We sell garden and pool equipment online under our own brand. Owners of smaller pools keep asking for a cordless robotic pool vacuum that they can drop in, leave alone and lift out, and parcel damage and returns eat our margin on the one we resell now.

1. Volume is 50,000 a year, at no more than 48 dollars ex works without the charger.
2. It cleans floors of up to 100 m², flat or sloping to 15°, for 2 hours on a charge, and turns back at walls by itself.
3. It keeps sand of 0.2 mm and coarser, and holds 1.5 L of debris.
4. It works in chlorinated water down to 5 m, sealed to IP68.
5. It goes in and out by hand or with a pole hook. The lifting point takes 90 N, the machine full of water. It drains within 2 minutes.
6. Dry mass is 4 kg at most.
7. Ready to ship, it fits a carton of 370 x 370 x 190 mm inside, and survives 0.8 m parcel drops.
8. The owner empties and rinses it without tools, and can't close it up wrongly.
9. It charges from the adapter we stock, 12.6 V at 2 A. The adapter's plug needs a recess of 14.2 x 8.5 mm at the mouth, 12 mm deep, with up to 0.3 mm of taper, with a 2.4 mm wide key standing 2 mm in from the middle of one long side, and two bare 2.4 mm pins 7.3 mm apart. The pins must be dead under water.
10. A small child's finger (probe 19 of IEC 61032, 5.6 mm) must not reach powered moving parts.

We expect a maker of small appliances with its own moulding and final assembly, and regular suppliers for machining, die casting, sheet metal, extrusion, rubber, textiles, wire parts, electronics and batteries.

## Design

**What the pool asks**

The hard cases are 5 m of water (0.5 bar), a 15° slope, 90 N on the handle, and 4 kg dry for a machine that must still sink. Heights below are from the flat belly, which runs 9.5 mm above the floor.

**Sinking, sealing and pushing**

1. *Seal a small pod, flood the rest.* A sealed hull 330 mm across and 100 mm high would displace over 8 L, so it could not sink at 4 kg. Its face would also carry 0.05 MPa x π x 165² = 4.3 kN. A pod 115 mm across carries about 520 N. It holds everything electrical; hull and debris chamber flood. Vents in deck and turret roof let the air out.

2. *Push with the pump's own jet.* Driven wheels need a gearmotor and more wet shafts. They also need grip: at an estimated 6 N of weight under water and friction of 0.3 on slimy tile, they pull 6 x cos 15° x 0.3 = 1.7 N, while the slope alone takes 6 x sin 15° = 1.6 N. Ballast for more grip would use up the mass limit. A jet needs no grip. An estimated 85 L/min through 570 mm² of outlet leaves at 2.5 m/s and pushes with 1.42 kg/s x 2.5 = 3.5 N. The cost aim favours this too: the wheels stay plain mouldings on plastic pins.

3. *Two opposed pumps, run in turn.* One reversed pump would press water back through the filter and clean nothing on the return, and a swivelling nozzle needs another drive and seal. At a wall the board stops one motor and starts the other. A hinged flap shuts the idle outlet, so the running pump draws through the filter.

4. *Round body, four free wheels.* A square body catches its corners as it yaws. The wheels stand 133 mm from the centre. The jet acts 141.5 mm above the floor and tips with at most 3.5 x 0.1415 = 0.50 N m; on the level the wheels' support reaches 126 mm ahead of the centre, so the weight holds with 6 x 0.126 = 0.76 N m. Down a 15° slope 0.73 N m must also hold the slope's 1.6 N, so the height of the weight's centre under water has to be worked out. The two end forks are set by hand within ±20°, so that the paths out and back differ.

**Getting sand in and keeping it**

5. *Two offset slots.* Each has 80 mm clear between its ribs; together they cover 150 mm of width. Through about 3,400 mm² the water rises at 0.4 m/s or more, faster than sand sinks. A hinged PP scraper with a TPE lip lies on the floor at the trailing side of each slot. Silicone flaps on 26 mm chimneys keep the dirt in when the pump stops.

6. *Filter above the dirt.* A 180 µm polyester mesh lies 64 mm up, with about 34,000 mm² of cloth free of its frame, so water reaches it at only 0.04 m/s. The PP frame is moulded over it.

7. *Drain before the filter.* Twelve 2 mm slits start 22 mm up in the tray's collar and empty through the gap round the pod. Dirt that lies below their sill stays in; a fuller load would lose sand through bare slits, so a band of the filter's mesh is glued round the collar over them.

**Keeping the pod dry and heavy**

8. *A lid seal that loads no screws.* The lid's 3 mm O-ring sits in a 2.25 mm radial gap, a squeeze of 25 %. Water pressure pushes lid and shell together. As a plain clamped disc the 3 mm floor would see 0.75 x 0.05 x 54.7² / 3² = 12 MPa; the button's opening raises that, so ribs stiffen it.

9. *Ballast.* Without it the robot floats. Five 4 mm steel plates weigh about 0.9 kg. The cost aim decides against a machined block: one die blanks five equal plates.

10. *Pumps.* Each 540-size motor drives a 40 mm propeller directly. It is rated at 0.04 N m at 5,000 rpm, which is 21 W at the shaft from 28 W, and peaks at 0.1 N m. The propeller's demand of 0.04 N m is an estimate and leaves the seal's friction no share of the rating; both must be measured and the pitch matched before release. The motor's bearings carry the propeller's thrust, a few newtons. A twin-lip seal closes each shaft. Water reaches each propeller through twenty 4 mm slots in its guard.

11. *Button.* The silicone button is its own gasket. A ring behind it limits the disc that can press the switch to 15 mm: 0.05 x π x 7.5² = 8.8 N, of which an estimated 5 N reaches a switch that needs 9 N.

12. *Power.* Six 18650 cells of 3.5 Ah hold 11.1 V x 7 Ah = 77.7 Wh, and 77.7 / 28 = 2.8 h. Two MOSFETs part the charging pins from the pack unless a charger is there.

**Opening, closing, lifting**

13. *Four acetal spring latches* hold the tray. Two tongues on its rim enter pockets in the cover. A quarter turn off they meet ribs, the tray stands about 9 mm proud and the latches can't catch. Half a turn is harmless.

14. *Handle.* An I-beam of glass-filled PBT, 11 x 12 mm, folds below the turret's top. Taken as a simple beam over 217 mm, its crown sees 90 x 217 / 4 = 4,900 N mm on about 200 mm³ after draft and edge radii, or 25 MPa, against about 120 MPa at break. ABS yields at about 40 MPa, and a margin of 40 / 25 = 1.6 is thin when a jerk can drop 9 kg on a foot. Squeezed O-rings keep it where it is put.

**Making 50,000 a year**

- Shells, tray, lid, forks, wheels, caps: ABS, injection moulded, with slides for cross holes. Battery cradle and clamp: flame-retardant ABS.
- Latches, axle pins, outlet flaps: acetal. Propellers, handle: glass-filled PBT. Guards: clear PC.
- Ballast and motor brackets: stamped steel. Button: pressed silicone. Inlet flaps, mesh, pads: die-cut.
- Hinge and handle pins: headed 316 stainless, set as rivets. Charging pins: headed brass, nickel plated.
- Bought: motors, pack, switch, connectors, seals, O-rings, 316 screws.
- Wiring: 20 AWG pairs run to plugs on one board; the battery's has a third wire for its thermistor. The motor leads have loops, so the lid can lie beside the pod while they are plugged in. No wire leaves the pod or crosses a moving joint.

**Building from the pod outward**

1. Press in and pot the charging pins; fit button, clamp and switch.
2. Stack the ballast; add cradle, battery, clamp and board.
3. Build both pumps into the lid, plug in, close with eight screws, leak test.
4. Rivet the flaps to the turret, lay the pod in it, add the cover with its handle, and drive four screws.
5. Glue the mesh band round the tray's collar and finish the tray. Lay in the filter, fit the tray, and rivet on the latches.

For a new battery, take off tray and filter, then the four cover screws, the eight lid screws and the four that hold board and battery clamp.

**Check against the brief**

1. Volume: the processes suit 50,000 a year; mould cavities have to be worked out. Cost: not costed; suppliers' prices must be held against 48 dollars before release.
2. Two hours: to be tested; by calculation 2.8 h on a new pack and, at 80 % of capacity, 11.1 x 7 x 0.8 / 28 = 2.2 h, which leaves 11 % for the board and for cold water. Cells of 2.6 Ah cost less, but would leave 3 % on a new pack and fall short on an aged one. Area: at an estimated 17 m/min it sweeps 0.15 x 17 x 120 = 306 m², three times the floor, but the path is left to chance; to be tested. Slope: 3.5 N against 1.6 N plus drag; to be tested. Turning at walls: to be tested.
3. Sand: met by the mesh, 180 µm; its frame's seats, which have no gasket, are to be tested. When a full load is lifted out, only some 0.6 L lies below the 22 mm sill; the rest is held by the mesh over the slits, whose 0.18 mm openings are finer than the 0.2 mm sand. Loss there is to be tested. Debris: about 2 L estimated; to be tested.
4. 5 m and IP68: to be tested. The two shaft seals wear and are the likeliest leak. Chlorine: not shown; it attacks acetal and NBR, so latches, axle pins, outlet flaps and shaft seals need a long soak under load, or other materials.
5. Lifting: the handle itself holds by calculation, 25 MPa against about 120 MPa. The cover's ears and deck, and the latches, which then carry the flooded tray, are to be tested. Draining: to be tested; about a minute estimated for bare slits, but the mesh over them slows it, most of all with a full load against it, and when wet holds back the air that must replace the water: by up to 4 x 0.072 / 0.00018 = 1,600 Pa, or 163 mm of water, against 64 mm under the filter. Unless the inlet flaps admit enough, the chamber needs a vent, still to be designed. Some 0.6 L stays with the dirt.
6. Mass: met, 3.5 kg.
7. Carton: met, 333 mm over the latch lugs and 169.5 mm high, with 10 mm left for padding above and below. Drops: that brakes a 0.8 m fall at 80 g or more, so padding, forks and ballast posts have to be calculated, then tested.
8. No tools: met. Wrong closing: met for a tray turned a quarter, and for a filter upside down, which the fork screws hold over 20 mm proud; missed for a filter left out, since the latches still shut. The filter must be hinged to the tray, to lift for rinsing but stay on; room for the hinge has to be worked out.
9. Charger: pins, mouth, taper and key met; depth missed, as the pins' collars stand 1 mm up in the recess and leave 11 of 12 mm. They must be sunk into its floor. Dead pins: to be tested.
10. Finger: met with the tray on, behind 4 mm outlet slots. Met with tray and filter off: a finger passes the gap of about 7 mm between the pod's flange and the cover's opening, but not the guard's 4 mm slots. Twelve slots of 7.4 mm would let it through to the propeller; the twenty narrow ones have an eighth less area, and their flow is to be tested.

Other trade-offs: the sinking weight is a small difference between mass and buoyancy, so both need control in production. The pod has no relief valve for a failing cell and could burst; it needs one, though that is one more seal to leak, and its bore and opening pressure have to be worked out, as a failing cell gives off litres of gas within seconds.

The model that follows doesn't yet have the filter's hinge, the relief valve or the sunk collars of the charging pins. All three hold up its release.

design.py (build123d, millimetres) builds the pieces and their assembly, and ends with product, the parts list, where each made piece names the folder of its shop programs. Its other words: bodies: what moves as one, the first standing still; joins: how the copies of a body hold; joints: a tree, each at 0 in the pose drawn; after: joints that move first; holds_by: the pair that keeps a setting, or hand, or load; lifted: off the floor for this move; stops: copies that meet at the end of a range; cables: drawn only; order: each copy with the way it comes from, and how far; show: about six seconds of the product at work; comes_out: pulls right out; in_place: wound, tied or threaded where it sits; limbs: a latch, tab or flap that bends as part of its piece; yearly: how many are made in a year; spec: the ratings, loads, sizes and flows of such a product; drives: what moves each axis. Part 1 of 2:

FILE: design.py
"""Cordless jet-driven pool-floor vacuum.

The pieces are drawn as the robot runs: z is the height above the belly, and it travels along y."""
import functools
import math

from build123d import *


# ---- General
WALL, SHELL_WALL = 2.5, 3
DRAFT, PIN_DRAFT = 1, 0.55
PILOT_D, CLEAR_D, BOSS_D = 2.3, 3.3, 7  # for 2.9 mm thread-forming screws
RIM_R = 165
JOINT_Z = 53  # where tray and cover meet
TOP_Z = 160  # top of the turret

# ---- Tray
BELLY_R = 125
BOWL_R, BOWL_DRAFT = 154.5, 2
SHOULDER_Z = 32.5
FLANGE_Z = 42.5
FILTER_Z = 48  # seat of the filter
TRACK_R = 133  # circle of the four wheels
RECESS_R, FLARE_R = 30.8, 15
WELL_D, WELL_Z = 48.6, 45.5
COLLAR_R = 58.3
DRAINS, DRAIN_W, DRAIN_Z = 12, 2, 22  # slits in the collar
KEY_ANGLES, KEY_R, KEY_T, KEY_W, KEY_H = (90, 270), 161.4, 1.8, 12, 6
SLOT_L, SLOT_W = 102, 21.4
SLOT_X, SLOT_Y = 35, 87
CHIMNEY_Z = 26
RIB_PITCH, RIB_T, RIB_R = 82, 2, 14.5  # two ribs across each slot, arched about the scraper's journals
JOURNAL_D, JOURNAL_Z = 5, 18

# ---- Wheels and forks
AXLE_D, AXLE_NECK_D, AXLE_SPLIT, AXLE_Z = 6.6, 5.6, 1.8, 13
WHEEL_D, DRUM_D, HUB_D = 45, 36, 10
HUB_W, DRUM_W, TYRE_W = 20.8, 13.4, 4.2
DRUM_X = -9
FORK_D, FORK_W, CHEEK_T = 42, 30.6, 4.7
FORK_Z = 41
STEM_D, BUSH_Z = 8.5, 54
PEG_D, PEG_R, STEER = 5, 15, 20  # peg and swing of the end forks, which are set by hand
FRICTION_CORD, FRICTION_GAP = 2, 1.6  # squeezed O-rings keep forks and handle as set
FORK_RING_BORE = 14

# ---- Scrapers and inlet flaps
SCRAPER_L, SCRAPER_SWING = 97, 20  # it swings so far to each side
SCRAPER_R = (JOURNAL_Z + WHEEL_D / 2 - AXLE_Z) / math.cos(math.radians(SCRAPER_SWING))  # at either stop the lip lies on the floor
SCRAPER_T, SPINE_W, SPINE_R, WEB_H, ARM_PLAY = 1.5, 5, RIB_R + 0.7, 2, 0.4
LIP_T, LIP_TIP_T, LIP_SKIN, LIP_FOLD = 1.1, 0.9, 0.8, 45  # the lip's skin over the web, and how far it folds
LIP_R = SPINE_R + SCRAPER_T + WEB_H + LIP_SKIN  # root of the lip
FLAP_T, FLAP_SEAT = 1.5, 1.25  # silicone, free and clamped
FLAP_PEG_Y, FLAP_PEG_PITCH, FLAP_PEG_D = -19, 42, 4.6
INLET_SWING = 70

# ---- Latches
LATCH_ANGLES = (45, 135, 225, 315)
LATCH_R, LATCH_Z = 158.7, 35
LATCH_W, LUG_GAP, LUG_T, LUG_Z = 24.6, 26.4, 2.3, 30
LATCH_SWING = 150
PIN_D, PIN_L, PIN_HOLE_D = 3, 30.7, 3.2  # rivets of the latches and outlet flaps; the length is their grip
PIN_HEAD_D, PIN_HEAD_H = 4.2, 0.7
NOTCH_W, NOTCH_R = 31, 149
SHELF_Z, BEAD, BEAD_R = 52, 1.2, 155.2  # the hook's catch
LATCH_T, HOOK_T, HOOK_PRELOAD, HOOK_LIFT = 1.6, 1.3, 0.5, 10

# ---- Cover, turret and handle
SKIRT_Z = 78
CHAMFER_R, CHAMFER_Z = 151, 94
DECK_R, DECK_Z, OPENING_R = 101, 104, 78
MOUNT_R, SPIGOT_D = 83.5, 5.6
MOUNT_ANGLES = (42, 138, 222, 318)  # uneven, so that pod and turret fit only with the jets along y
DECK_RIBS = (-4, 4, 22, 34, 56, 68, 90, 112, 124, 146, 158)  # angles over half a turn
DECK_VENTS = (0, 13, 28, 51, 62, 79, 101, 118, 129, 152, 167)  # one in each bay between those ribs
DECK_VENT_R, DECK_VENT_D = 85, 4
ROOF_VENT_R, ROOF_VENT_D = 55, 3
TURRET_R, SNOUT_W, SNOUT_Y = 92, 64, 94.5
OUTLET_D, SEAT_D, SEAT_Y = 32, 36, 95.3
GRILLE_SLOTS, GRILLE_GAP, GRILLE_T = 6, 4, 1.4
HINGE_Y, HINGE_Z, OUTLET_SWING = 98.3, 153.5, 80
HANDLE_X, HANDLE_Z = 108.5, 110
HANDLE_RISE, HANDLE_T, HANDLE_W, HANDLE_BEND = 113.5, 11, 12, 75
EYE_T, EAR_T, PIVOT_D, PIVOT_HOLE_D = 4, 3, 4, 4.2
PIVOT_L, PIVOT_HEAD_D, PIVOT_HEAD_H = EYE_T + 2 * EAR_T + FRICTION_GAP - 0.3, 6, 1.2

# ---- Filter
FILTER_T, FILTER_R, FILTER_WALL_R, MESH_Z, MESH_T = 2, 161, 145, 64, 0.3
MESH_OUTER_R, MESH_INNER_R, MESH_LAP, SPOKES = 140, 68, 6, 12

# ---- Pod
POD_R, POD_Z, POD_WALL = 57.7, 0.5, 3
POD_FLOOR = POD_Z + POD_WALL
STEP_Z, STEP_R = FILTER_Z + FILTER_T, 62  # this shoulder holds the filter's hub down
POD_FLANGE_R, POD_FLANGE_T, LID_T, LID_RIM, LID_RIM_R = 71, 3.5, 3, 8, 59.5
POD_RING_BORE, POD_RING_CORD, GLAND_DEPTH, GLAND_H = 118, 3, 5.2, 4
GLAND_R = LID_RIM_R + 0.75 * POD_RING_CORD  # the ring is squeezed radially, so it puts no load on the lid's screws
DOWEL_R, DOWEL_D = 67, 3  # clocks the lid
POD_SCREW_R, POD_SCREWS, POD_PILOT_L = 72.5, 8, 11
BUTTON_D, BUTTON_Z = 30.2, 1.2
GASKET_D, GASKET_T, GASKET_SEAT = 38, 3, 2.3  # the button's flange, free and clamped
BUTTON_BACK, BACKING_R = BUTTON_Z + 2.3, 7.5
CLAMP_R, CLAMP_Z, CLAMP_ANGLES = 23.5, 11.5, (45, 135, 225, 315)
SWITCH_Z, SWITCH_PITCH, SWITCH_PLATE_T, PLUNGER_Z, STROKE = CLAMP_Z + WALL, 21, 3, 5, 2
SOCKET_R, SOCKET_ANGLE, SOCKET_W, SOCKET_L = 46, 200, 8.5, 14.2
SOCKET_Z, POT_Z = 12.5, 19
CONTACT_D, CONTACT_PITCH, CONTACT_TIP, CONTACT_TAIL = 2.4, 7.3, 2.3, 22.5
CONTACT_KNURL_D, CONTACT_KNURL_L, CONTACT_HOLE_D, CUP_D, CUP_L = 2.7, 2.1, 2.6, 1.3, 3

# ---- Inside the pod
BALLAST_D, BALLAST_BORE, BALLAST_T, BALLAST_PLATES, BALLAST_Z = 107, 57, 4, 5, 6
BALLAST_TOP = BALLAST_Z + BALLAST_PLATES * BALLAST_T
POST_X, POST_Y = 24, 30
CRADLE_Z, TRAY_T = BALLAST_TOP + 9, 2
CELL_D, PACK_L = 18.5, 70  # six 18650 cells in their sleeve
PAD_T, PAD_SET = 3, 2  # foam, free and squeezed
PACK_Z = CRADLE_Z + TRAY_T + PAD_SET
HOLD_Z = PACK_Z + 2 * CELL_D + PAD_SET
BOARD_L, BOARD_W, BOARD_T, BOARD_Z = 80, 56, 1.6, HOLD_Z + 6
BOARD_X, BOARD_Y = 34, 20
PLUG_PITCH, PLUG_H = 3.96, 16  # JST VH
PLUGS = {"battery": (0, 20), "front motor": (0, 6.5), "rear motor": (0, -6.5), "switch": (8, -20), "charger": (-8, -20)}
POLES = {name: 3 if name == "battery" else 2 for name in PLUGS}  # the third is the pack's thermistor

# ---- Pumps; their own z runs outward from the motor's face
PUMP_Y, PUMP_Z = 57, 132
MOTOR_D, MOTOR_L, MOTOR_BOSS_D, MOTOR_PITCH, TAG_X = 35.8, 50, 13, 25, 14  # 540 size
SHAFT_D, SHAFT_END_D, SHAFT_FLAT = 4, 3, 1.1
TUNNEL_R, NECK_Y, NECK_D, NECK_BORE = 24.5, 49, 47, 42
END_WALL_Z = PUMP_Z + TUNNEL_R + 0.4
BRACKET_D, BRACKET_T, KEYWAY_W, KEYWAY_DEPTH = 41.6, 1.5, 2.5, 1.5
CAP_Z, CAP_SCREW_R, CAP_RING_CORD = 5, 28, 2
SEAL_D, SEAL_W, SEAL_Z = 12, 6, 6.5
PROP_D, PROP_HUB_D, PROP_Z, PROP_TOP = 40, 9, 13.5, 26.5
PROP_WAIST = (PROP_Z + PROP_TOP) / 2
BLADES, BLADE_Z, BLADE_SPAN, BLADE_T, BLADE_LEAD = 3, 18.5, 90, 1.6, 24
SHROUD_D, NOZZLE_D, NOZZLE_Z, GUARD_T = PROP_D + 2, OUTLET_D, 34, 2

QUARTERS = (0, 90, 180, 270)
DIAGONALS = (45, 135, 225, 315)
VIA = "via"


# ---- Sketch helpers
def lean(height, angle=DRAFT):
    return height * math.tan(math.radians(angle))


def polar(r, angle):
    return r * math.cos(math.radians(angle)), r * math.sin(math.radians(angle))


def level(z):
    return Plane.XY.offset(z)


def figure(points, plane=Plane.XY):
    """A face through corners (u, v) or (u, v, radius); (u, v, VIA) is a point on an arc between its neighbours."""
    if sum(p[0] * q[1] - q[0] * p[1] for p, q in zip(points, [*points[1:], points[0]])) < 0:
        points = points[::-1]
    runs = []
    for k, p in enumerate(points):
        here, before, after = (Vector(*q[:2]) for q in (p, points[k - 1], points[(k + 1) % len(points)]))
        if len(p) == 2 or not p[2]:
            runs.append([here])
        elif p[2] == VIA:
            runs.append([before, here, after])
        else:
            a, b = (before - here).normalized(), (after - here).normalized()
            half = math.acos(a.dot(b)) / 2
            reach, sag = p[2] / math.tan(half), p[2] / math.sin(half) - p[2]
            runs.append([here + a * reach, here + (a + b).normalized() * sag, here + b * reach])
    edges = []
    for run, following in zip(runs, runs[1:] + runs[:1]):
        if len(run) == 3:
            edges.append(Edge.make_three_point_arc(*run))
        if (run[-1] - following[0]).length > 1e-6:
            edges.append(Edge.make_line(run[-1], following[0]))
    return plane * Face(Wire(edges))


def block(u0, u1, v0, v1, plane=Plane.XY, r=0):
    return figure([(u0, v0, r), (u1, v0, r), (u1, v1, r), (u0, v1, r)], plane)


def discs(d, plane=Plane.XY, places=((0, 0),)):
    return [plane * (Pos(*p) * Face(Wire.make_circle(d / 2))) for p in places]


def tab(r0, r1, width, plane=Plane.XY):
    """A radial ear with a round end about r1."""
    return figure([(r0, -width / 2), (r1, -width / 2), (r1 + width / 2, 0, VIA), (r1, width / 2), (r0, width / 2)], plane)


def around(face, angles):
    return [Rot(0, 0, a) * face for a in angles]


def ring_of(r, angles):
    return [polar(r, a) for a in angles]


def corners(x, y):
    return [(x, y), (-x, y), (-x, -y), (x, -y)]


def section(points):
    """A half section (r, z) to revolve about z."""
    return figure(points, Plane.XZ)


def inset(line, depth):
    """The inner skin of a shell whose outer skin runs upward along line (r, z, radius)."""
    ways = [(Vector(*b[:2]) - Vector(*a[:2])).normalized() for a, b in zip(line, line[1:])]
    skin = []
    for p, a, b in zip(line, ways[:1] + ways, ways + ways[-1:]):
        shift = Vector(-a.Y - b.Y, a.X + b.X) * (depth / (1 + a.dot(b)))
        radius = max(p[2] - math.copysign(depth, a.cross(b).Z), 0.5) if len(p) > 2 else 0
        skin.append((p[0] + shift.X, p[1] + shift.Y, radius))
    return skin


def filled(line, depth=0, below=0):
    """The half section of all that lies within a shell's skin, from its rim up."""
    skin = inset(line, depth)
    rim = line[0][1] - below
    return section([(0, rim), (skin[0][0] + lean(below), rim), *skin[1:-1], (0, skin[-1][1])])


# ---- Tray
SLOTS = [Pos(SLOT_X, SLOT_Y), Rot(0, 0, 180) * Pos(SLOT_X, SLOT_Y)]
FLAP_PEGS = [(k * FLAP_PEG_PITCH, FLAP_PEG_Y) for k in (-1, 0, 1)]
SLOT_LEAN = lean(JOURNAL_Z, PIN_DRAFT)  # the slot is narrowest at the journals


def lobes(depth):
    """Plan of the bowl at the flange: four lobes between the wheel recesses."""
    with BuildSketch(level(FLANGE_Z + 4)) as plan:
        grow = lean(4, BOWL_DRAFT) - depth
        Circle(BOWL_R + grow)
        with PolarLocations(TRACK_R, 4):
            Circle(RECESS_R - grow, mode=Mode.SUBTRACT)
        fillet(plan.vertices(), FLARE_R + grow)
    return plan.sketch


@functools.cache
def bowl(depth=0):
    """The bowl, or what lies depth inside its skin."""
    with BuildPart() as body:
        revolve(section([(0, depth), (BELLY_R - depth / 3, depth), (141.8 - 0.72 * depth, 15 + 0.7 * depth, VIA),
                         (BOWL_R + 2 - 0.88 * depth, SHOULDER_Z + 0.48 * depth), (BOWL_R + 3, JOINT_Z), (0, JOINT_Z)]), Axis.Z)
        fillet([e for e in body.edges() if abs(e.center().Z - depth) < 0.01], 4)
        extrude(lobes(depth), -FLANGE_Z - 5, taper=BOWL_DRAFT, mode=Mode.INTERSECT)
        if not depth:
            crease = [e for e in body.edges() if e.bounding_box().max.Z < SHOULDER_Z
                      and sum(f.bounding_box().max.Z > FLANGE_Z for f in body.faces() if any(e.is_same(o) for o in f.edges())) == 1]
            fillet(crease, 1.5)
    return body.part


@functools.cache
def latch_lugs():
    """Two lugs for a latch's pin: one eye is closed, the other open."""
    with BuildPart() as lugs:
        for side in (-1, 1):
            y = side * (LUG_GAP + LUG_T) / 2
            extrude(block(BOWL_R - 4, RIM_R + 2, y - LUG_T / 2, y + LUG_T / 2, level(JOINT_Z)), LUG_Z - JOINT_Z, taper=0.6)
        extrude(figure([(BOWL_R - 3, LUG_Z), (RIM_R + 0.6, LUG_Z, 3.5), (RIM_R + 1, JOINT_Z), (RIM_R - WALL, JOINT_Z),
                        (RIM_R - WALL - 0.2, FLANGE_Z + 2), (BOWL_R - 3, FLANGE_Z + 2)], Plane.XZ), NOTCH_W, both=True, mode=Mode.INTERSECT)
        extrude(discs(PIN_HOLE_D, Plane.XZ, [(LATCH_R, LATCH_Z)]), NOTCH_W, both=True, mode=Mode.SUBTRACT)
        extrude(figure([(LATCH_R - 1, LATCH_Z), (LATCH_R + 1, LATCH_Z), (LATCH_R + 1.8, LUG_Z - 1), (LATCH_R - 1.8, LUG_Z - 1)], Plane.XZ),
                NOTCH_W, mode=Mode.SUBTRACT)
    return lugs.part


def latch_gap():
    return block(LATCH_R + 1.8, RIM_R + 5, -LUG_GAP / 2 - 0.05, LUG_GAP / 2 + 0.05, level(JOINT_Z + 0.5))


def steering_slot():
    half, swing = PEG_D / 2 + 0.2, STEER - math.degrees(0.2 / PEG_R)
    with BuildSketch(level(WELL_Z - 0.2)) as slot:
        SlotArc(Edge.make_three_point_arc(*(polar(PEG_R, 270 + a) for a in (-swing, 0, swing))), 2 * half)
    return Pos(0, TRACK_R) * slot.sketch.face()


@functools.cache
def slot_ribs():
    """Near each end of a slot an arched rib, and from it to the end wall a journal for the scraper."""
    x, y = RIB_PITCH / 2, SLOT_W / 2 + 0.5
    spring = JOURNAL_Z - math.sqrt(RIB_R ** 2 - y ** 2)
    with BuildPart() as ribs:
        extrude(block(x - RIB_T / 2, x + RIB_T / 2, -y - 1, y + 1, level(JOURNAL_Z)), JOURNAL_Z, both=True, taper=PIN_DRAFT)
        extrude(figure([(-y, CHIMNEY_Z), (-y, spring), (0, JOURNAL_Z - RIB_R, VIA), (y, spring), (y, CHIMNEY_Z)], Plane.YZ), SLOT_L, mode=Mode.INTERSECT)
        extrude(discs(JOURNAL_D, Plane.YZ.offset(x), [(0, JOURNAL_Z)]), SLOT_L / 2 - x + 0.5)
        mirror(about=Plane.YZ)
    return ribs.part


@functools.cache
def key():
    """A tongue on the rim, with a lead-in. It enters a pocket of the cover only when the wheels roll along the jets."""
    foot, top = FLANGE_Z + WALL, JOINT_Z + KEY_H
    with BuildPart() as tongue:
        extrude(block(KEY_R, KEY_R + KEY_T, -KEY_W / 2, KEY_W / 2, level(foot)), top - foot, taper=PIN_DRAFT)
        extrude(figure([(-KEY_W, foot), (KEY_W, foot), (KEY_W / 2 - 2.5, top), (2.5 - KEY_W / 2, top)], Plane.YZ), RIM_R, mode=Mode.INTERSECT)
    return tongue.part


@functools.cache
def make_tray():
    wheels = ring_of(TRACK_R, QUARTERS)
    throat = block(SLOT_LEAN - SLOT_L / 2, SLOT_L / 2 - SLOT_LEAN, SLOT_LEAN - SLOT_W / 2, SLOT_W / 2 - SLOT_LEAN, level(JOURNAL_Z))
    with BuildPart() as tray:
        add(bowl())
        split(bisect_by=level(FLANGE_Z + 1), keep=Keep.BOTTOM)
        # Flange, rim, and the rib that the filter lies on
        revolve(section([(95, FLANGE_Z), (RIM_R - 5, FLANGE_Z), (RIM_R - 0.15, FLANGE_Z + 2), (RIM_R, JOINT_Z), (RIM_R - 2.3, JOINT_Z),
                         (RIM_R - 2.5, FLANGE_Z + 3.1), (RIM_R - 5.1, FLANGE_Z + 3.1), (RIM_R - 5.2, FILTER_Z), (RIM_R - 7.2, FILTER_Z),
                         (RIM_R - 7.3, FLANGE_Z + WALL), (95, FLANGE_Z + WALL)]), Axis.Z)
        extrude(around(latch_gap(), LATCH_ANGLES), -14, taper=-0.6, mode=Mode.SUBTRACT)
        with PolarLocations(0, 4, LATCH_ANGLES[0]):
            add(latch_lugs())
        add(around(key(), KEY_ANGLES))
        # The debris chamber, less the chimneys and the posts of the inlet flaps
        with BuildPart(mode=Mode.SUBTRACT):
            add(bowl(SHELL_WALL))
            for slot in SLOTS:
                extrude(slot * block(-SLOT_L / 2 - WALL, SLOT_L / 2 + WALL, -SLOT_W / 2 - WALL, SLOT_W / 2 + WALL, r=2), CHIMNEY_Z,
                        taper=0.7, mode=Mode.SUBTRACT)
                extrude([slot * d for d in discs(BOSS_D, places=FLAP_PEGS)], CHIMNEY_Z, taper=0.7, mode=Mode.SUBTRACT)
                extrude([slot * block(x - 0.9, x + 0.9, y, -SLOT_W / 2 - 1) for x, y in FLAP_PEGS], CHIMNEY_Z, taper=0.6, mode=Mode.SUBTRACT)
        for slot in SLOTS:
            extrude([slot * d for d in discs(FLAP_PEG_D, level(CHIMNEY_Z), FLAP_PEGS)], FLAP_SEAT)
            extrude([slot * d for d in discs(PILOT_D, level(CHIMNEY_Z + FLAP_SEAT), FLAP_PEGS)], SHELL_WALL - CHIMNEY_Z - FLAP_SEAT, taper=PIN_DRAFT,
                    mode=Mode.SUBTRACT)
            # Suction slot
            extrude(slot * throat, JOURNAL_Z + 1, both=True, taper=-PIN_DRAFT, mode=Mode.SUBTRACT)
            add(slot * slot_ribs())
        # Collar round the pod
        revolve(section([(COLLAR_R, 1), (COLLAR_R + 3.3, 1), (COLLAR_R + 2.7, FILTER_Z), (COLLAR_R + 0.6, FILTER_Z)]), Axis.Z)
        revolve(section([(0, -1), (COLLAR_R - 0.025, -1), (COLLAR_R + 0.05, 5), (0, 5)]), Axis.Z, mode=Mode.SUBTRACT)
        # Lifted out, the robot drains through these slits and the gap round the pod, while the mesh over them keeps the dirt in.
        # They are upstream of the filter, so what the pumps draw in here needs no valve
        slit = block(COLLAR_R - 1, COLLAR_R + 4, -DRAIN_W / 2, DRAIN_W / 2, level(DRAIN_Z))
        extrude(around(slit, range(0, 360, 360 // DRAINS)), FILTER_Z - DRAIN_Z, taper=-PIN_DRAFT, mode=Mode.SUBTRACT)
        # Wells and bushes of the forks
        extrude(discs(WELL_D + 4.4, level(FLANGE_Z + 1), wheels), FILTER_Z - FLANGE_Z - 1, taper=2)
        extrude(discs(STEM_D + 5, level(FILTER_Z), wheels), BUSH_Z - FILTER_Z, taper=DRAFT)
        extrude(discs(WELL_D, level(FLANGE_Z), wheels), WELL_Z - FLANGE_Z, taper=2, mode=Mode.SUBTRACT)
        extrude(discs(STEM_D + 0.45, level(WELL_Z), wheels), BUSH_Z - WELL_Z, taper=0.6, mode=Mode.SUBTRACT)
        extrude(around(steering_slot(), (0, 180)), 3, mode=Mode.SUBTRACT)
        extrude(discs(PEG_D + 0.2, level(WELL_Z), [(-TRACK_R, -PEG_R), (TRACK_R, -PEG_R)]), 3, mode=Mode.SUBTRACT)  # lock the side forks
    return tray.part


def make_fork():
    base_top, collar, groove = WELL_Z - 0.4, FORK_RING_BORE / 2, WELL_Z - FRICTION_GAP
    with BuildPart() as fork:
        for side in (-1, 1):
            x = side * (FORK_W - CHEEK_T) / 2
            extrude(block(x - CHEEK_T / 2, x + CHEEK_T / 2, -16, 16, level(FORK_Z)), -FORK_Z, taper=PIN_DRAFT)
        extrude(figure([(-14, FORK_Z), (-10.5, AXLE_Z - 10.3, 7.5), (10.5, AXLE_Z - 10.3, 7.5), (14, FORK_Z)], Plane.YZ), FORK_W, both=True,
                mode=Mode.INTERSECT)
        with BuildSketch(level(base_top)) as base:
            Circle(FORK_D / 2)
            Rectangle(FORK_W + 0.4, FORK_D + 1, mode=Mode.INTERSECT)
        extrude(base.sketch, FORK_Z - base_top, taper=DRAFT)
        # The stem, and round it the groove of the friction ring
        extrude(discs(FORK_RING_BORE + 3 * FRICTION_CORD, level(groove)), FRICTION_GAP, mode=Mode.SUBTRACT)
        revolve(section([(0, groove), (collar, groove), (collar, base_top), (STEM_D / 2, base_top), (STEM_D / 2 - 0.08, BUSH_Z - 0.4),
                         (STEM_D / 2 - 0.5, BUSH_Z), (0, BUSH_Z)]), Axis.Z)
        extrude(discs(PEG_D, level(base_top), [(0, -PEG_R)]), 3)
        extrude(discs(10, level(FORK_Z)), 1.2, taper=10, mode=Mode.SUBTRACT)
        extrude(discs(PILOT_D, level(BUSH_Z)), -9.6, taper=PIN_DRAFT, mode=Mode.SUBTRACT)
        extrude(discs(AXLE_D + 0.2, Plane.YZ, [(0, AXLE_Z)]), -FORK_W, mode=Mode.SUBTRACT)
        extrude(discs(AXLE_NECK_D + 0.2, Plane.YZ, [(0, AXLE_Z)]), FORK_W, mode=Mode.SUBTRACT)
    return fork.part


def make_wheel():
    bore, hub, drum, tyre = AXLE_D / 2 + 0.15, HUB_D / 2, DRUM_D / 2, WHEEL_D / 2
    root, face, end = DRUM_X + DRUM_W, DRUM_X + DRUM_W + TYRE_W, HUB_W / 2
    web = face - WALL
    with BuildPart() as wheel:
        revolve(section([(bore + 0.4, -end), (hub, -end), (hub + 0.25, web), (drum - WALL, web, 1), (drum - 2.2, DRUM_X), (drum - 0.15, DRUM_X, 0.5),
                         (drum, root, 0.8), (tyre - TYRE_W / 2, root), (tyre, root + TYRE_W / 2, VIA), (tyre - TYRE_W / 2, face), (hub, face),
                         (hub - 0.1, end), (bore + 0.4, end), (bore + 0.1, end - 0.3), (bore, 0), (bore + 0.1, 0.3 - end)]), Axis.Z)
        extrude(around(block(hub - 0.5, drum - 1, -0.75, 0.75, level(web)), range(0, 360, 60)), -8, taper=DRAFT)  # ribs
    return wheel.part


def make_axle_pin():
    seat, r, neck_r, step = FORK_W / 2 - 0.1, AXLE_D / 2, AXLE_NECK_D / 2, HUB_W / 2 + 0.1
    with BuildPart() as pin:
        revolve(figure([(-seat - 2.9, 0), (-seat - 2.6, 6.2, 0.8), (-seat - 0.1, 6.2), (-seat, r), (step - 0.3, r), (step, neck_r), (seat, neck_r), (seat, r),
                        (seat + 1.2, r), (seat + 4, 1.3), (seat + 4, 0)]), Axis.X)
        # The barb is oval: with its prongs sprung together it is no larger than the neck
        with BuildSketch(Plane.YZ.offset(seat)) as waste:
            Circle(AXLE_D)
            SlotOverall(AXLE_D - 0.02, AXLE_NECK_D - 0.02, mode=Mode.SUBTRACT)
        extrude(waste.sketch, 5, mode=Mode.SUBTRACT)
        # The split point, and a coring slot in the shank
        for x0, x1 in ((4, seat + 6), (1.5 - seat, 1.5)):
            extrude(block(x0, x1, -AXLE_SPLIT / 2, AXLE_SPLIT / 2, r=0.6), r + 1, both=True, taper=-DRAFT, mode=Mode.SUBTRACT)
    return pin.part


ARM_X = (RIB_PITCH + RIB_T) / 2 + ARM_PLAY
CLIP_R, CLIP_MOUTH = JOURNAL_D / 2 + 0.2, JOURNAL_D - 1


def both_sides(half):
    """Corners (u, v) of a figure's right half, and their mirror images."""
    return [*half, *[(-u, *rest) for u, *rest in half[::-1]]]


def clip_opening(x):
    """The eye of a scraper's clip, and its flared mouth."""
    jaw = math.sqrt(CLIP_R ** 2 - (CLIP_MOUTH / 2) ** 2)
    side = [(CLIP_MOUTH / 2, jaw), (CLIP_MOUTH / 2, jaw + 0.7), (CLIP_R + 0.3, CLIP_R + 2.3)]
    return figure([*both_sides(side), (0, -CLIP_R, VIA)], Plane.YZ.offset(x))


def make_scraper():
    """Drawn hanging from its journals: a T-bar that carries the lip, on two arms that clip on. Their heels stop on the slot's walls."""
    under, swing = SPINE_R + SCRAPER_T, math.radians(SCRAPER_SWING)
    heel, eye = (SLOT_W / 2 - 0.05 - under * math.sin(swing)) / math.cos(swing), CLIP_R + SCRAPER_T
    with BuildPart() as scraper:
        extrude(block(ARM_X, ARM_X + SCRAPER_T, -under - 1, eye + 1, Plane.XZ), SPINE_W + 1, both=True, taper=PIN_DRAFT)
        extrude(figure(both_sides([(heel, -under), (eye - 1.2, -eye - 1, 4), (eye, -1.2, 3), (eye, CLIP_R + 1.6, 0.8)]), Plane.YZ), SCRAPER_L,
                mode=Mode.INTERSECT)
        extrude(clip_opening(0), SCRAPER_L, mode=Mode.SUBTRACT)
        extrude(figure(both_sides([(SCRAPER_T / 2, -under - WEB_H, 0.4), (SCRAPER_T / 2, -under), (SPINE_W / 2, -under), (SPINE_W / 2, -SPINE_R, 0.5)]),
                       Plane.YZ), SCRAPER_L / 2)
        mirror(about=Plane.YZ)
    return scraper.part


def make_scraper_lip():
    """TPE of 60 Shore A, moulded over the scraper's web. The floor drags it to the trailing side of the slot, and under 1 N folds it over a 3 mm edge."""
    under, sleeve = SPINE_R + SCRAPER_T, SCRAPER_T / 2 + LIP_SKIN
    with BuildPart() as lip:
        extrude(figure(both_sides([(LIP_TIP_T / 2, -SCRAPER_R, 0.3), (LIP_T / 2, -LIP_R - 0.3, 0.8), (sleeve, 0.4 - LIP_R, 0.8), (sleeve, -under)]), Plane.YZ),
                SCRAPER_L / 2, both=True)
        add(make_scraper(), mode=Mode.SUBTRACT)
    return lip.part


def inlet_flap_plan():
    with BuildSketch() as plan:
        add(block(-SLOT_L / 2 - 2, SLOT_L / 2 + 2, FLAP_PEG_Y - 5.5, SLOT_W / 2 + 2.2, r=2))
        with Locations((-SLOT_X, TRACK_R - SLOT_Y)):
            Circle(RECESS_R + SHELL_WALL + 0.9, mode=Mode.SUBTRACT)
        with Locations(*FLAP_PEGS):
            Circle(FLAP_PEG_D / 2 + 0.1, mode=Mode.SUBTRACT)
    return plan.face()


def make_inlet_flap():
    with BuildPart() as flap:
        extrude(inlet_flap_plan(), FLAP_T)
    return flap.part


def make_flap_strip():  # clamps the inlet flap on its posts
    with BuildPart() as strip:
        extrude(block(-SLOT_L / 2, SLOT_L / 2, FLAP_PEG_Y - 4.5, FLAP_PEG_Y + 4.5, r=2), WALL, taper=2)
        extrude(discs(CLEAR_D, places=FLAP_PEGS), WALL, mode=Mode.SUBTRACT)
    return strip.part


def make_latch():
    """A spring clip, drawn about its pin, which lies along z. The hook springs 1 mm over the bead on the cover's shelf, and its tab lifts it off again.
    Its nose is drawn into the shelf by the preload with which it holds the tray up against the filter."""
    out, shelf, nose = RIM_R - LATCH_R, SHELF_Z - LATCH_Z, BEAD_R - LATCH_R - 0.2
    tip, arm, root = shelf - HOOK_PRELOAD, shelf + BEAD + 0.2, shelf + BEAD - 0.2
    with BuildPart() as latch:
        extrude(figure([(0, -2.4), (out, -1.6, 5.5), (out, root + HOOK_T + 0.1, 1.8), (nose + 0.5, arm + HOOK_T - 0.1, 0.6), (0.3, shelf + 10.5, 0.6),
                        (-1.4, shelf + 10.5, 0.6), (nose - 2.4, tip, 0.9), (nose - 0.2, tip), (nose + 0.4, arm, 0.3), (out - LATCH_T, root, 0.5),
                        (out - LATCH_T, LATCH_T - 1.8, 5.5 - LATCH_T), (0, LATCH_T - 2.4)]), LATCH_W / 2, taper=PIN_DRAFT)
        extrude(discs(PIN_D + 3), LUG_GAP / 2 - 0.2, taper=PIN_DRAFT)
        extrude(discs(PIN_D + 0.2), LUG_GAP / 2, taper=-PIN_DRAFT, mode=Mode.SUBTRACT)
        mirror(about=Plane.XY)
    return latch.part


def rivet_line(d, grip, head_d, head_h):
    """Half section of a semi-tubular rivet as set: its hollow end is rolled over below z = 0."""
    r, head, bore, roll = d / 2, head_d / 2, d / 3, d / 6
    return [(0, d / 2), (bore, d / 2 - 0.2), (bore, -roll), (head, -roll), (head, 0), (r, 0), (r, grip), (head, grip), (head, grip + head_h - 0.3),
            (head - 0.3, grip + head_h), (bore, grip + head_h), (bore - 0.3, grip + 0.2), (0, grip + 0.2)]


HINGE_PIN_LINE = rivet_line(PIN_D, PIN_L, PIN_HEAD_D, PIN_HEAD_H)


def make_hinge_pin():
    with BuildPart() as pin:
        revolve(section(HINGE_PIN_LINE), Axis.Z)
    return pin.part


# ---- Cover
COVER_LINE = [(RIM_R, JOINT_Z), (RIM_R - 0.4, SKIRT_Z, 3), (CHAMFER_R, CHAMFER_Z, 8), (DECK_R, DECK_Z, 6), (0, DECK_Z)]
MOUNTS = ring_of(MOUNT_R, MOUNT_ANGLES)
# The last two ribs meet the keys of a tray that is a quarter turn off
RIM_RIBS = [q + a for q in QUARTERS for a in (-24, -8, 8, 24)] + [a - 90 for a in KEY_ANGLES]


@functools.cache
def cover_body(depth=0, below=0):
    with BuildPart() as body:
        revolve(filled(COVER_LINE, depth, below), Axis.Z)
    return body.part


@functools.cache
def notch(grow=0):
    """Room for a latch's hook and a finger."""
    with BuildPart() as room:
        extrude(block(NOTCH_R - 15, RIM_R + 10, -NOTCH_W / 2 - grow, NOTCH_W / 2 + grow, level(SHELF_Z - grow)), 55, taper=-DRAFT)
        extrude(figure([(NOTCH_R - grow, SHELF_Z - grow), (RIM_R + 12, SHELF_Z - grow), (RIM_R + 12, SHELF_Z + 56),
                        (NOTCH_R - grow - 9, SHELF_Z + 56)], Plane.XZ), NOTCH_W, both=True, mode=Mode.INTERSECT)
    return room.part


@functools.cache
def make_cover():
    lip = RIM_R - 2.6
    with BuildPart() as cover:
        add(cover_body())
        revolve(section([(0, STEP_Z), (lip - 0.1, STEP_Z), (lip, JOINT_Z), (0, JOINT_Z)]), Axis.Z)
        # The inside, less the notches' walls and the ribs that centre the tray and clamp the filter
        with BuildPart(mode=Mode.SUBTRACT):
            add(cover_body(SHELL_WALL, 5))
            extrude(discs(2 * RIM_R, level(JOINT_Z)), -5)
            with PolarLocations(0, 4, LATCH_ANGLES[0]):
                add(notch(WALL), mode=Mode.SUBTRACT)
            extrude(around(block(RIM_R - 8, RIM_R, -0.6, 0.6, level(STEP_Z)), RIM_RIBS), 45, taper=-PIN_DRAFT, mode=Mode.SUBTRACT)
            extrude(around(block(OPENING_R + 1, CHAMFER_R + 5, -0.7, 0.7, level(CHAMFER_Z - 3)), [h + a for h in (0, 180) for a in DECK_RIBS]),
                    12, taper=-PIN_DRAFT, mode=Mode.SUBTRACT)
        with PolarLocations(0, 4, LATCH_ANGLES[0]):
            add(notch(), mode=Mode.SUBTRACT)
        bead = figure([(BEAD_R, SHELF_Z), (BEAD_R + 0.5, SHELF_Z + BEAD), (BEAD_R + 1.3, SHELF_Z + BEAD), (BEAD_R + 5, SHELF_Z)], Plane.XZ)
        extrude(around(bead, LATCH_ANGLES), 8, both=True)
        # Pockets for the tray's keys
        pocket = block(KEY_R - 1, KEY_R + KEY_T + 0.25, -KEY_W / 2 - 0.3, KEY_W / 2 + 0.3, level(JOINT_Z))
        extrude(around(pocket, KEY_ANGLES), KEY_H + 0.5, taper=PIN_DRAFT, mode=Mode.SUBTRACT)
        # Vents let the air under the deck up into the turret as the robot sinks
        extrude(discs(DECK_VENT_D, level(DECK_Z), ring_of(DECK_VENT_R, [h + a for h in (0, 180) for a in DECK_VENTS])), -SHELL_WALL, mode=Mode.SUBTRACT)
        # Opening for the pod, with its stiffening ring, and the spigots that locate pod and turret
        revolve(section([(OPENING_R - 1, CHAMFER_Z - 3.5), (OPENING_R + 2, CHAMFER_Z - 3.5), (OPENING_R + 2.2, DECK_Z - 1), (OPENING_R - 1, DECK_Z - 1)]), Axis.Z)
        extrude(discs(2 * OPENING_R + 0.6, level(CHAMFER_Z - 5)), 15, taper=DRAFT, mode=Mode.SUBTRACT)
        extrude(discs(SPIGOT_D, level(DECK_Z), MOUNTS), LID_T + 1, taper=DRAFT)
        extrude(discs(CLEAR_D + 0.3, level(DECK_Z - SHELL_WALL), MOUNTS), 8, taper=DRAFT, mode=Mode.SUBTRACT)
        # Ears and rests of the handle
        with PolarLocations(0, 2):
            add(handle_ears())
        extrude(discs(4, level(DECK_Z - 5), ring_of(HANDLE_RISE + HANDLE_T - 1.5, (90, 270))), HANDLE_Z - HANDLE_W / 2 - DECK_Z + 5, taper=5)
    return cover.part


@functools.cache
def handle_ears():
    foot = DECK_Z - 3.3
    with BuildPart() as ears:
        for x in (HANDLE_X - EYE_T / 2 - EAR_T, HANDLE_X + EYE_T / 2 + FRICTION_GAP - 0.2):
            extrude(block(x, x + EAR_T, -12, 12, level(foot)), 17, taper=0.6)
        extrude(figure([(-9, foot), (9, foot), (4.3, HANDLE_Z + 5.5, 4.5), (-4.3, HANDLE_Z + 5.5, 4.5)], Plane.YZ), RIM_R, mode=Mode.INTERSECT)
        extrude(discs(PIVOT_HOLE_D, Plane.YZ, [(0, HANDLE_Z)]), RIM_R, mode=Mode.SUBTRACT)
    return ears.part


def arch(edge, foot, z):
    """The handle's arch at height z, less a margin all round."""
    x, rise, inner, outer, foot = HANDLE_X - HANDLE_T / 2, HANDLE_RISE, edge, HANDLE_T - edge, foot + edge
    return figure([(x + outer, foot), (x + outer, rise + outer, HANDLE_BEND + outer), (-x - outer, rise + outer, HANDLE_BEND + outer), (-x - outer, foot),
                   (-x - inner, foot), (-x - inner, rise + inner, HANDLE_BEND + inner), (x + inner, rise + inner, HANDLE_BEND + inner), (x + inner, foot)],
                  level(z))


def make_handle():
    """Drawn folded, about its pivots: an I-beam with cross ribs, and a blade at each foot. Raised for lowering, it stays up for the pole's hook."""
    foot, eye_r = 11, 5
    bend_x, bend_y = HANDLE_X - HANDLE_T / 2 - HANDLE_BEND, HANDLE_RISE - HANDLE_BEND
    rib = block(HANDLE_BEND, HANDLE_BEND + HANDLE_T, -0.8, 0.8, level(WALL / 2))
    ribs = [Pos(side * bend_x, bend_y) * Rot(0, 0, 90 - side * a) * rib for side in (-1, 1) for a in range(5, 90, 16)]
    with BuildPart() as handle:
        for x in (-HANDLE_X, HANDLE_X):
            extrude(block(x - EYE_T / 2, x + EYE_T / 2, -eye_r - 1, foot + 2), HANDLE_W / 2, taper=0.6)
        extrude(figure([(0, eye_r), (-eye_r, 0, VIA), (0, -eye_r), (foot + 1, -eye_r), (foot + 1, eye_r)], Plane.YZ), RIM_R, both=True,
                mode=Mode.INTERSECT)
        loft([arch(0, foot, 0), arch(lean(HANDLE_W / 2), foot, HANDLE_W / 2)], ruled=True)
        fillet(handle.faces().sort_by(Axis.Z)[-1].edges(), 1)
        with BuildPart(mode=Mode.SUBTRACT):
            loft([arch(WALL, foot, WALL / 2), arch(WALL - lean(HANDLE_W / 2), foot, (HANDLE_W + WALL) / 2)], ruled=True)
            extrude(ribs, HANDLE_W / 2 + 1, taper=DRAFT, mode=Mode.SUBTRACT)
        mirror(about=Plane.XY)
        extrude(discs(PIVOT_D + 0.2, Plane.YZ), RIM_R, both=True, mode=Mode.SUBTRACT)
    return handle.part


HANDLE_PIN_LINE = rivet_line(PIVOT_D, PIVOT_L, PIVOT_HEAD_D, PIVOT_HEAD_H)


def make_handle_pin():
    with BuildPart() as pin:
        revolve(section(HANDLE_PIN_LINE), Axis.Z)
    return pin.part


# ---- Turret
TURRET_LINE = [(TURRET_R, DECK_Z), (TURRET_R - 1, DECK_Z + 16, 4), (76, DECK_Z + 25, 5), (70, TOP_Z, 9), (0, TOP_Z)]
KNUCKLE_W, KNUCKLE_R, TAIL_R, TAIL_T, TAIL_ANGLE = PIN_L - 6.5, 3.1, 4.8, 2.4, 33


@functools.cache
def turret_body(depth=0, below=0):
    top = TOP_Z - depth
    with BuildPart() as body:
        extrude(block(depth - SNOUT_W / 2 - 2, SNOUT_W / 2 + 2 - depth, depth - SNOUT_Y - lean(below), SNOUT_Y - depth + lean(below), level(DECK_Z - below)),
                top - DECK_Z + below + 1, taper=DRAFT)
        extrude(figure([(depth - SNOUT_W / 2 - 1, DECK_Z - 5), (SNOUT_W / 2 + 1 - depth, DECK_Z - 5), (SNOUT_W / 2 - 2 - depth, top, 9 - depth),
                        (depth + 2 - SNOUT_W / 2, top, 9 - depth)], Plane.XZ), RIM_R, both=True, mode=Mode.INTERSECT)
        if not depth:
            ends = body.faces().sort_by(Axis.Y)
            fillet([e for f in (ends[0], ends[-1]) for e in f.edges() if e.center().Z > DECK_Z + 1], 2)
        revolve(filled(TURRET_LINE, depth, below), Axis.Z)
    return body.part


@functools.cache
def make_turret():
    front = Plane.XZ.offset(-SEAT_Y)
    # The grille's slots stop a small child's finger (probe 19 of IEC 61032, 5.6 mm)
    with BuildSketch(front) as outlet, Locations((0, PUMP_Z)):
        with GridLocations(GRILLE_GAP + GRILLE_T, 0, GRILLE_SLOTS, 1):
            Rectangle(GRILLE_GAP, SEAT_D)
        Circle(OUTLET_D / 2, mode=Mode.INTERSECT)
        Rectangle(SEAT_D, GRILLE_T, mode=Mode.SUBTRACT)
    with BuildPart() as turret:
        add(turret_body())
        with BuildPart(mode=Mode.SUBTRACT):
            add(turret_body(WALL, 1))
            extrude(discs(BOSS_D + 1, level(DECK_Z + LID_T), MOUNTS), 22, taper=-0.6, mode=Mode.SUBTRACT)
        extrude(discs(SPIGOT_D + 0.1, level(DECK_Z + LID_T), MOUNTS), 1.3, mode=Mode.SUBTRACT)
        extrude(discs(PILOT_D, level(DECK_Z + LID_T), MOUNTS), 14, taper=PIN_DRAFT, mode=Mode.SUBTRACT)
        extrude(discs(ROOF_VENT_D, level(TOP_Z), ring_of(ROOF_VENT_R, DIAGONALS)), -WALL, mode=Mode.SUBTRACT)  # the hull's air leaves here
        for turn in (Rot(0, 0, 0), Rot(0, 0, 180)):
            extrude(turn * discs(SEAT_D, front, [(0, PUMP_Z)])[0], 2.5, taper=-5)
            extrude([turn * f for f in outlet.sketch.faces()], 5, taper=DRAFT, mode=Mode.SUBTRACT)
            lug = [(SNOUT_Y - 2, HINGE_Z - 3.8), (HINGE_Y, HINGE_Z - 3.6), (HINGE_Y + 3.6, HINGE_Z, VIA), (HINGE_Y, HINGE_Z + 3.6), (SNOUT_Y - 2, HINGE_Z + 3.8)]
            for x in (-PIN_L / 2, PIN_L / 2 - 3):
                extrude(turn * figure(lug, Plane.YZ.offset(x)), 3)
            extrude(turn * discs(PIN_HOLE_D, Plane.YZ, [(HINGE_Y, HINGE_Z)])[0], PIN_L / 2, both=True, mode=Mode.SUBTRACT)
    return turret.part


def make_outlet_flap():
    """Drawn about its pin. The jet lifts it until its tail meets the turret."""
    half, drop, back = SEAT_D / 2 + 1, HINGE_Z - PUMP_Z + SEAT_D / 2 + 0.3, SEAT_Y - HINGE_Y
    neck_x = KNUCKLE_W / 2 - 0.4
    with BuildPart() as flap:
        extrude(figure([(-half, -drop, 8), (half, -drop, 8), (half, -4.4, 3), (neck_x, -4.4), (neck_x, -0.4), (-neck_x, -0.4),
                        (-neck_x, -4.4), (-half, -4.4, 3)], Plane.XZ), -back, taper=DRAFT)
        extrude(discs(2 * KNUCKLE_R, Plane.YZ), KNUCKLE_W / 2, both=True)
        extrude(Rot(90 - TAIL_ANGLE, 0, 0) * tab(0, TAIL_R, TAIL_T, Plane.YZ), neck_x, both=True)
        extrude(discs(PIN_D + 0.25, Plane.YZ), KNUCKLE_W / 2 + 1, both=True, taper=-PIN_DRAFT, mode=Mode.SUBTRACT)
    return flap.part


# ---- Filter
def make_filter_mesh():
    with BuildPart() as mesh:
        with BuildSketch():
            Circle(MESH_OUTER_R)
            Circle(MESH_INNER_R, mode=Mode.SUBTRACT)
        extrude(amount=MESH_T)
    return mesh.part

def make_drain_mesh():
    """A band of the filter's mesh, glued round the tray's collar over the drain slits."""
    low, high = DRAIN_Z - 3, FILTER_Z - 0.1
    r_low, r_high = (COLLAR_R + 3.3 - 0.6 * (z - 1) / (FILTER_Z - 1) for z in (low, high))  # the collar's outer face
    with BuildPart() as mesh:
        revolve(section([(r_low, low), (r_low + MESH_T, low), (r_high + MESH_T, high), (r_high, high)]), Axis.Z)
    return mesh.part


def make_filter_frame():
    """Drawn about the mesh's underside."""
    foot, step, hub = FILTER_Z - MESH_Z, STEP_Z - MESH_Z, STEP_R + 1
    with BuildPart() as frame:
        revolve(section([(FILTER_R, foot), (FILTER_R - lean(FILTER_T), step), (FILTER_WALL_R, step, 1), (FILTER_WALL_R - 2.5, WALL, 2),
                         (MESH_OUTER_R - MESH_LAP, WALL), (MESH_OUTER_R - MESH_LAP - 0.1, 0), (FILTER_WALL_R - 4.1, 0),
                         (FILTER_WALL_R - 1.7, foot, 2.5)]), Axis.Z)
        revolve(section([(COLLAR_R + 0.7, foot), (hub + 2, foot, 2), (hub + 2.8, 0), (MESH_INNER_R + 4.1, 0), (MESH_INNER_R + 4, WALL),
                         (hub + 0.8, WALL, 2), (hub, step), (COLLAR_R + 0.8, step)]), Axis.Z)
        middle = (MESH_OUTER_R + MESH_INNER_R) / 2
        revolve(section([(middle - 2, 0), (middle + 2, 0), (middle + 1.9, WALL), (middle - 1.9, WALL)]), Axis.Z)
        extrude(around(block(MESH_INNER_R + 2, MESH_OUTER_R - 2, -2.2, 2.2), range(0, 360, 360 // SPOKES)), WALL, taper=2)
        add(make_filter_mesh(), mode=Mode.SUBTRACT)
    return frame.part


# ---- Pod
SOCKET = Rot(0, 0, SOCKET_ANGLE) * Pos(SOCKET_R, 0)
CONTACTS = [(0, side * CONTACT_PITCH / 2) for side in (-1, 1)]
POD_SCREW_ANGLES = [(k + 0.5) * 360 / POD_SCREWS for k in range(POD_SCREWS)]
POSTS = corners(POST_X, POST_Y)
BOARD_POSTS = corners(BOARD_X, BOARD_Y)
MOUTH_R = LID_RIM_R + 0.2


def socket_plan(z, grow=0):
    return block(-SOCKET_W / 2 - grow, SOCKET_W / 2 + grow, -SOCKET_L / 2 - grow, SOCKET_L / 2 + grow, level(z), 0.4 + grow)


@functools.cache
def make_pod_shell():
    gland, flange, band = DECK_Z - GLAND_DEPTH, DECK_Z - POD_FLANGE_T, GLAND_R + POD_WALL
    screws, clamps = ring_of(POD_SCREW_R, POD_SCREW_ANGLES), ring_of(CLAMP_R, CLAMP_ANGLES)
    with BuildPart() as pod:
        revolve(section([(BUTTON_D / 2 + 0.2, POD_Z), (POD_R, POD_Z, 0.8), (POD_R + 0.7, STEP_Z), (STEP_R, STEP_Z, 1), (STEP_R + 0.7, gland - 3.5, 1),
                         (band, gland - 2, 1), (band + 0.1, flange, 1), (POD_FLANGE_R - 0.1, flange), (POD_FLANGE_R, DECK_Z), (GLAND_R + 0.9, DECK_Z),
                         (GLAND_R + 0.02, DECK_Z - 1.6), (GLAND_R - 0.02, gland), (MOUTH_R + 0.3, gland), (MOUTH_R, gland - 0.3),
                         (STEP_R - POD_WALL, STEP_Z + WALL), (POD_R + 0.7 - POD_WALL, STEP_Z + WALL, 1.5), (POD_R - POD_WALL, POD_FLOOR, 1),
                         (GASKET_D / 2 + 2.5, POD_FLOOR), (GASKET_D / 2 + 2.4, BALLAST_Z + 1), (GASKET_D / 2 + 0.8, BALLAST_Z + 1),
                         (GASKET_D / 2 + 0.7, POD_FLOOR), (BUTTON_D / 2 + 0.1, POD_FLOOR)]), Axis.Z)
        # Screw bosses outside the O-ring, and the lid's dowel
        extrude(discs(DOWEL_D, level(DECK_Z), [(DOWEL_R, 0)]), LID_T - 0.3, taper=3)
        extrude(discs(BOSS_D + 0.4, level(DECK_Z), screws), -POD_PILOT_L - 2, taper=DRAFT)
        extrude(around(block(STEP_R + 0.2, POD_SCREW_R - 2, -1, 1, level(flange + 1)), POD_SCREW_ANGLES), -7, taper=DRAFT)
        extrude(discs(PILOT_D, level(DECK_Z), screws), -POD_PILOT_L, taper=PIN_DRAFT, mode=Mode.SUBTRACT)
        # Floor ribs against the water's pressure, posts for ballast and cradle, bosses for the button's clamp
        extrude(around(block(GASKET_D / 2 + 1.6, POD_R - 1.5, -0.9, 0.9, level(POD_FLOOR)), (0, 30, 75, 105, 150, 180, 255, 285, 330)),
                BALLAST_Z - POD_FLOOR, taper=DRAFT)
        extrude(discs(BOSS_D, level(POD_FLOOR), POSTS), BALLAST_TOP - 1 - POD_FLOOR, taper=0.6)
        extrude(discs(PILOT_D, level(BALLAST_TOP), POSTS), POD_FLOOR + 1 - BALLAST_TOP, taper=PIN_DRAFT, mode=Mode.SUBTRACT)
        extrude(discs(BOSS_D, level(POD_FLOOR), clamps), CLAMP_Z - POD_FLOOR, taper=DRAFT)
        extrude(discs(PILOT_D, level(CLAMP_Z), clamps), POD_FLOOR - CLAMP_Z, taper=PIN_DRAFT, mode=Mode.SUBTRACT)
        # Keyed charging socket; behind it a well for the potting
        extrude(SOCKET * socket_plan(POD_FLOOR, 2), POT_Z - POD_FLOOR, taper=DRAFT)
        with BuildPart(mode=Mode.SUBTRACT):
            extrude(SOCKET * socket_plan(POD_Z), SOCKET_Z - POD_Z, taper=0.6)
            extrude(SOCKET * Pos(SOCKET_W / 2, 0, POD_Z) * Rot(0, 0, 180) * tab(-1, 0.8, 2.4), SOCKET_Z, taper=-0.6, mode=Mode.SUBTRACT)
        extrude(SOCKET * socket_plan(SOCKET_Z + WALL), POT_Z - SOCKET_Z, taper=-DRAFT, mode=Mode.SUBTRACT)
        extrude([SOCKET * d for d in discs(CONTACT_HOLE_D, level(SOCKET_Z), CONTACTS)], WALL, mode=Mode.SUBTRACT)
    return pod.part


def make_button():
    """Silicone of 50 Shore A. Its flange is its gasket, thick enough to stay squeezed when clamp and floor have crept."""
    r, back = BUTTON_D / 2, POD_FLOOR + GASKET_T
    with BuildPart() as button:
        revolve(section([(0, BUTTON_Z + 0.4), (6, BUTTON_Z + 0.4, 0.4), (6.3, BUTTON_Z + 1.2), (11.2, BUTTON_Z + 1.2), (11.7, BUTTON_Z, 0.4),
                         (r, BUTTON_Z, 0.5), (r, POD_FLOOR), (GASKET_D / 2, POD_FLOOR), (GASKET_D / 2, back), (r - 0.3, back), (12.4, BUTTON_BACK),
                         (3.5, BUTTON_BACK), (3, PLUNGER_Z), (0, PLUNGER_Z)]), Axis.Z)
        with BuildSketch(level(BUTTON_Z + 0.4)) as relief:  # felt by the finger
            SlotArc(Edge.make_three_point_arc(*(polar(4.5, a) for a in (225, 8, 151))), 1.4)
            with Locations(Rot(0, 0, 188) * Pos(2.5, 0)):
                SlotOverall(5.8, 1.4)
        extrude(relief.sketch, -0.5)
    return button.part


def make_button_clamp():
    """Squeezes the button's flange by a fifth and carries the switch. Its inner ring backs the membrane:
    5 m of water put 8.8 N on the disc inside it, and about 5 N of that on a switch that takes 9 N."""
    foot, switch = POD_FLOOR + GASKET_SEAT, ring_of(SWITCH_PITCH / 2, (0, 180))
    with BuildPart() as clamp:
        revolve(section([(3.7, SWITCH_Z), (3.7, CLAMP_Z), (16.3, CLAMP_Z, 0.8), (16.5, foot, 0.4), (18.5, foot, 0.4), (18.7, CLAMP_Z), (18.7, SWITCH_Z)]), Axis.Z)
        extrude(around(tab(17, CLAMP_R, BOSS_D, level(CLAMP_Z)), CLAMP_ANGLES), WALL)
        extrude(discs(CLEAR_D, level(CLAMP_Z), ring_of(CLAMP_R, CLAMP_ANGLES)), WALL, mode=Mode.SUBTRACT)
        revolve(section([(BACKING_R - 0.15, CLAMP_Z), (BACKING_R, BUTTON_BACK, 0.5), (BACKING_R + 1.8, BUTTON_BACK, 0.5), (BACKING_R + 1.95, CLAMP_Z)]), Axis.Z)
        extrude(discs(BOSS_D - 0.6, level(CLAMP_Z), switch), -5.7, taper=DRAFT)
        extrude(discs(PILOT_D, level(SWITCH_Z), switch), -7.1, taper=PIN_DRAFT, mode=Mode.SUBTRACT)
    return clamp.part


CONTACT_LINE = [(0, CONTACT_TIP), (0.6, CONTACT_TIP), (1, CONTACT_TIP + 0.3), (CONTACT_D / 2, CONTACT_TIP + 0.9), (CONTACT_D / 2, SOCKET_Z - 1),
                (2.1, SOCKET_Z - 1), (2.1, SOCKET_Z), (CONTACT_KNURL_D / 2, SOCKET_Z), (CONTACT_KNURL_D / 2, SOCKET_Z + CONTACT_KNURL_L),
                (CONTACT_D / 2, SOCKET_Z + WALL), (CONTACT_D / 2, CONTACT_TAIL), (CUP_D / 2, CONTACT_TAIL), (CUP_D / 2, CONTACT_TAIL - CUP_L),
                (0, CONTACT_TAIL - CUP_L)]


def make_charging_pin():
    """Its lead is soldered into the cup on the bench and threaded in ahead of it. The pressed knurl holds the pin and shuts its hole for the potting."""
    with BuildPart() as pin:
        revolve(section(CONTACT_LINE), Axis.Z)
    return pin.part


def make_potting():
    with BuildPart() as resin:
        extrude(socket_plan(SOCKET_Z + WALL), POT_Z - SOCKET_Z - WALL - 0.3, taper=-DRAFT)
        extrude(discs(CONTACT_D, level(SOCKET_Z), CONTACTS), POT_Z, mode=Mode.SUBTRACT)
    return resin.part


def ballast_plan():
    with BuildSketch() as plan:
        Circle(BALLAST_D / 2)
        with Locations(SOCKET * Pos(3, 0)):
            RectangleRounded(SOCKET_W + 11, SOCKET_L + 5, 2, mode=Mode.SUBTRACT)
        fillet([v for v in plan.vertices() if abs(math.hypot(v.X, v.Y) - BALLAST_D / 2) < 0.01 and v.X < 0], 2)
        Circle(BALLAST_BORE / 2, mode=Mode.SUBTRACT)
        with Locations(*POSTS):
            Circle(BOSS_D / 2 + 0.2, mode=Mode.SUBTRACT)
    return plan.face()


def make_ballast_plate():  # without these the robot floats; with them it weighs 6 N under water
    with BuildPart() as plate:
        extrude(ballast_plan(), BALLAST_T)
    return plate.part


def pack_plan(z, grow):
    return block(-1.5 * CELL_D - grow, 1.5 * CELL_D + grow, -PACK_L / 2 - grow, PACK_L / 2 + grow, level(z), grow + 0.5)


def make_battery_cradle():
    """Its hollow legs clamp the ballast; its posts carry the battery clamp and the board."""
    floor = CRADLE_Z + TRAY_T
    with BuildPart() as cradle:
        extrude(pack_plan(CRADLE_Z, 2.6), 18, taper=DRAFT)
        extrude(discs(BOSS_D + 1.4, level(CRADLE_Z), BOARD_POSTS), HOLD_Z - CRADLE_Z, taper=PIN_DRAFT)
        extrude([block(x - math.copysign(5, x), x - math.copysign(2, x), y - 1, y + 1, level(CRADLE_Z)) for x, y in BOARD_POSTS], 17, taper=0.6)
        extrude(pack_plan(floor, 0.3), 18, taper=-DRAFT, mode=Mode.SUBTRACT)
        extrude(discs(11, level(CRADLE_Z), POSTS), BALLAST_TOP - CRADLE_Z, taper=2)
        extrude(discs(6.8, level(floor), POSTS), BALLAST_TOP + WALL - floor, taper=2, mode=Mode.SUBTRACT)
        extrude(discs(CLEAR_D, level(BALLAST_TOP), POSTS), WALL, mode=Mode.SUBTRACT)
        extrude(discs(4.6, level(CRADLE_Z), BOARD_POSTS), HOLD_Z - CRADLE_Z - 11, taper=DRAFT, mode=Mode.SUBTRACT)
        extrude(discs(PILOT_D, level(HOLD_Z), BOARD_POSTS), -11, taper=PIN_DRAFT, mode=Mode.SUBTRACT)
    return cradle.part


def pad_plan():
    return block(-1.3 * CELL_D, 1.3 * CELL_D, -24, 24, r=3)


def make_battery_pad():
    with BuildPart() as pad:
        extrude(pad_plan(), PAD_T)
    return pad.part


def make_battery_clamp():
    with BuildPart() as clamp:
        extrude(block(-BOARD_L / 2, BOARD_L / 2, -BOARD_W / 2, BOARD_W / 2, level(HOLD_Z), 5), TRAY_T + 1.5, taper=2)
        extrude(block(1.6 - BOARD_L / 2, BOARD_L / 2 - 1.6, 1.6 - BOARD_W / 2, BOARD_W / 2 - 1.6, level(HOLD_Z + TRAY_T), 3.4), 2, mode=Mode.SUBTRACT)
        extrude(discs(BOSS_D - 0.4, level(HOLD_Z + TRAY_T), BOARD_POSTS), BOARD_Z - HOLD_Z - TRAY_T, taper=DRAFT)
        extrude(discs(CLEAR_D, level(HOLD_Z), BOARD_POSTS), BOARD_Z - HOLD_Z, taper=-DRAFT, mode=Mode.SUBTRACT)
    return clamp.part


def make_control_board():
    with BuildPart() as board:
        with BuildSketch():
            RectangleRounded(BOARD_L, BOARD_W, 3)
            with Locations(*BOARD_POSTS):
                Circle(1.6, mode=Mode.SUBTRACT)
            for name, place in PLUGS.items():
                with Locations(place), GridLocations(PLUG_PITCH, 0, POLES[name], 1):
                    Circle(0.85, mode=Mode.SUBTRACT)
        extrude(amount=BOARD_T)
    return board.part


# ---- Pod lid and pumps
CAP_SCREWS = ring_of(CAP_SCREW_R, DIAGONALS)
PUMPS = [Pos(0, end * PUMP_Y, PUMP_Z) * Rot(-end * 90, 0, 0) for end in (1, -1)]  # both motors' plus tags lie toward +x


@functools.cache
def tunnel(depth, foot):
    """The arched housing of the two motors, or the room in it."""
    r = TUNNEL_R - depth
    with BuildPart() as body:
        extrude(figure([(r + lean(PUMP_Z - foot), foot), (r, PUMP_Z), (0, PUMP_Z + r, VIA), (-r, PUMP_Z), (-r - lean(PUMP_Z - foot), foot)], Plane.XZ),
                NECK_Y, both=True)
        end = NECK_Y - 1 - depth / 2
        extrude(block(-40, 40, -end, end, level(foot)), TOP_Z - foot, taper=0.7, mode=Mode.INTERSECT)
    return body.part


@functools.cache
def neck():
    """Seat of one pump, along the pump's axis: a collar, and bosses for the cap."""
    root, r = NECK_Y - PUMP_Y, NECK_BORE / 2
    with BuildPart() as seat:
        extrude(discs(NECK_D + 0.3, level(root)), CAP_Z - root, taper=0.7)
        extrude(around(tab(NECK_D / 2 - 2, CAP_SCREW_R, BOSS_D, level(root)), DIAGONALS), CAP_Z - root, taper=0.7)
        extrude(discs(PILOT_D, level(CAP_Z), CAP_SCREWS), root - CAP_Z + 0.5, taper=PIN_DRAFT, mode=Mode.SUBTRACT)
    return seat.part
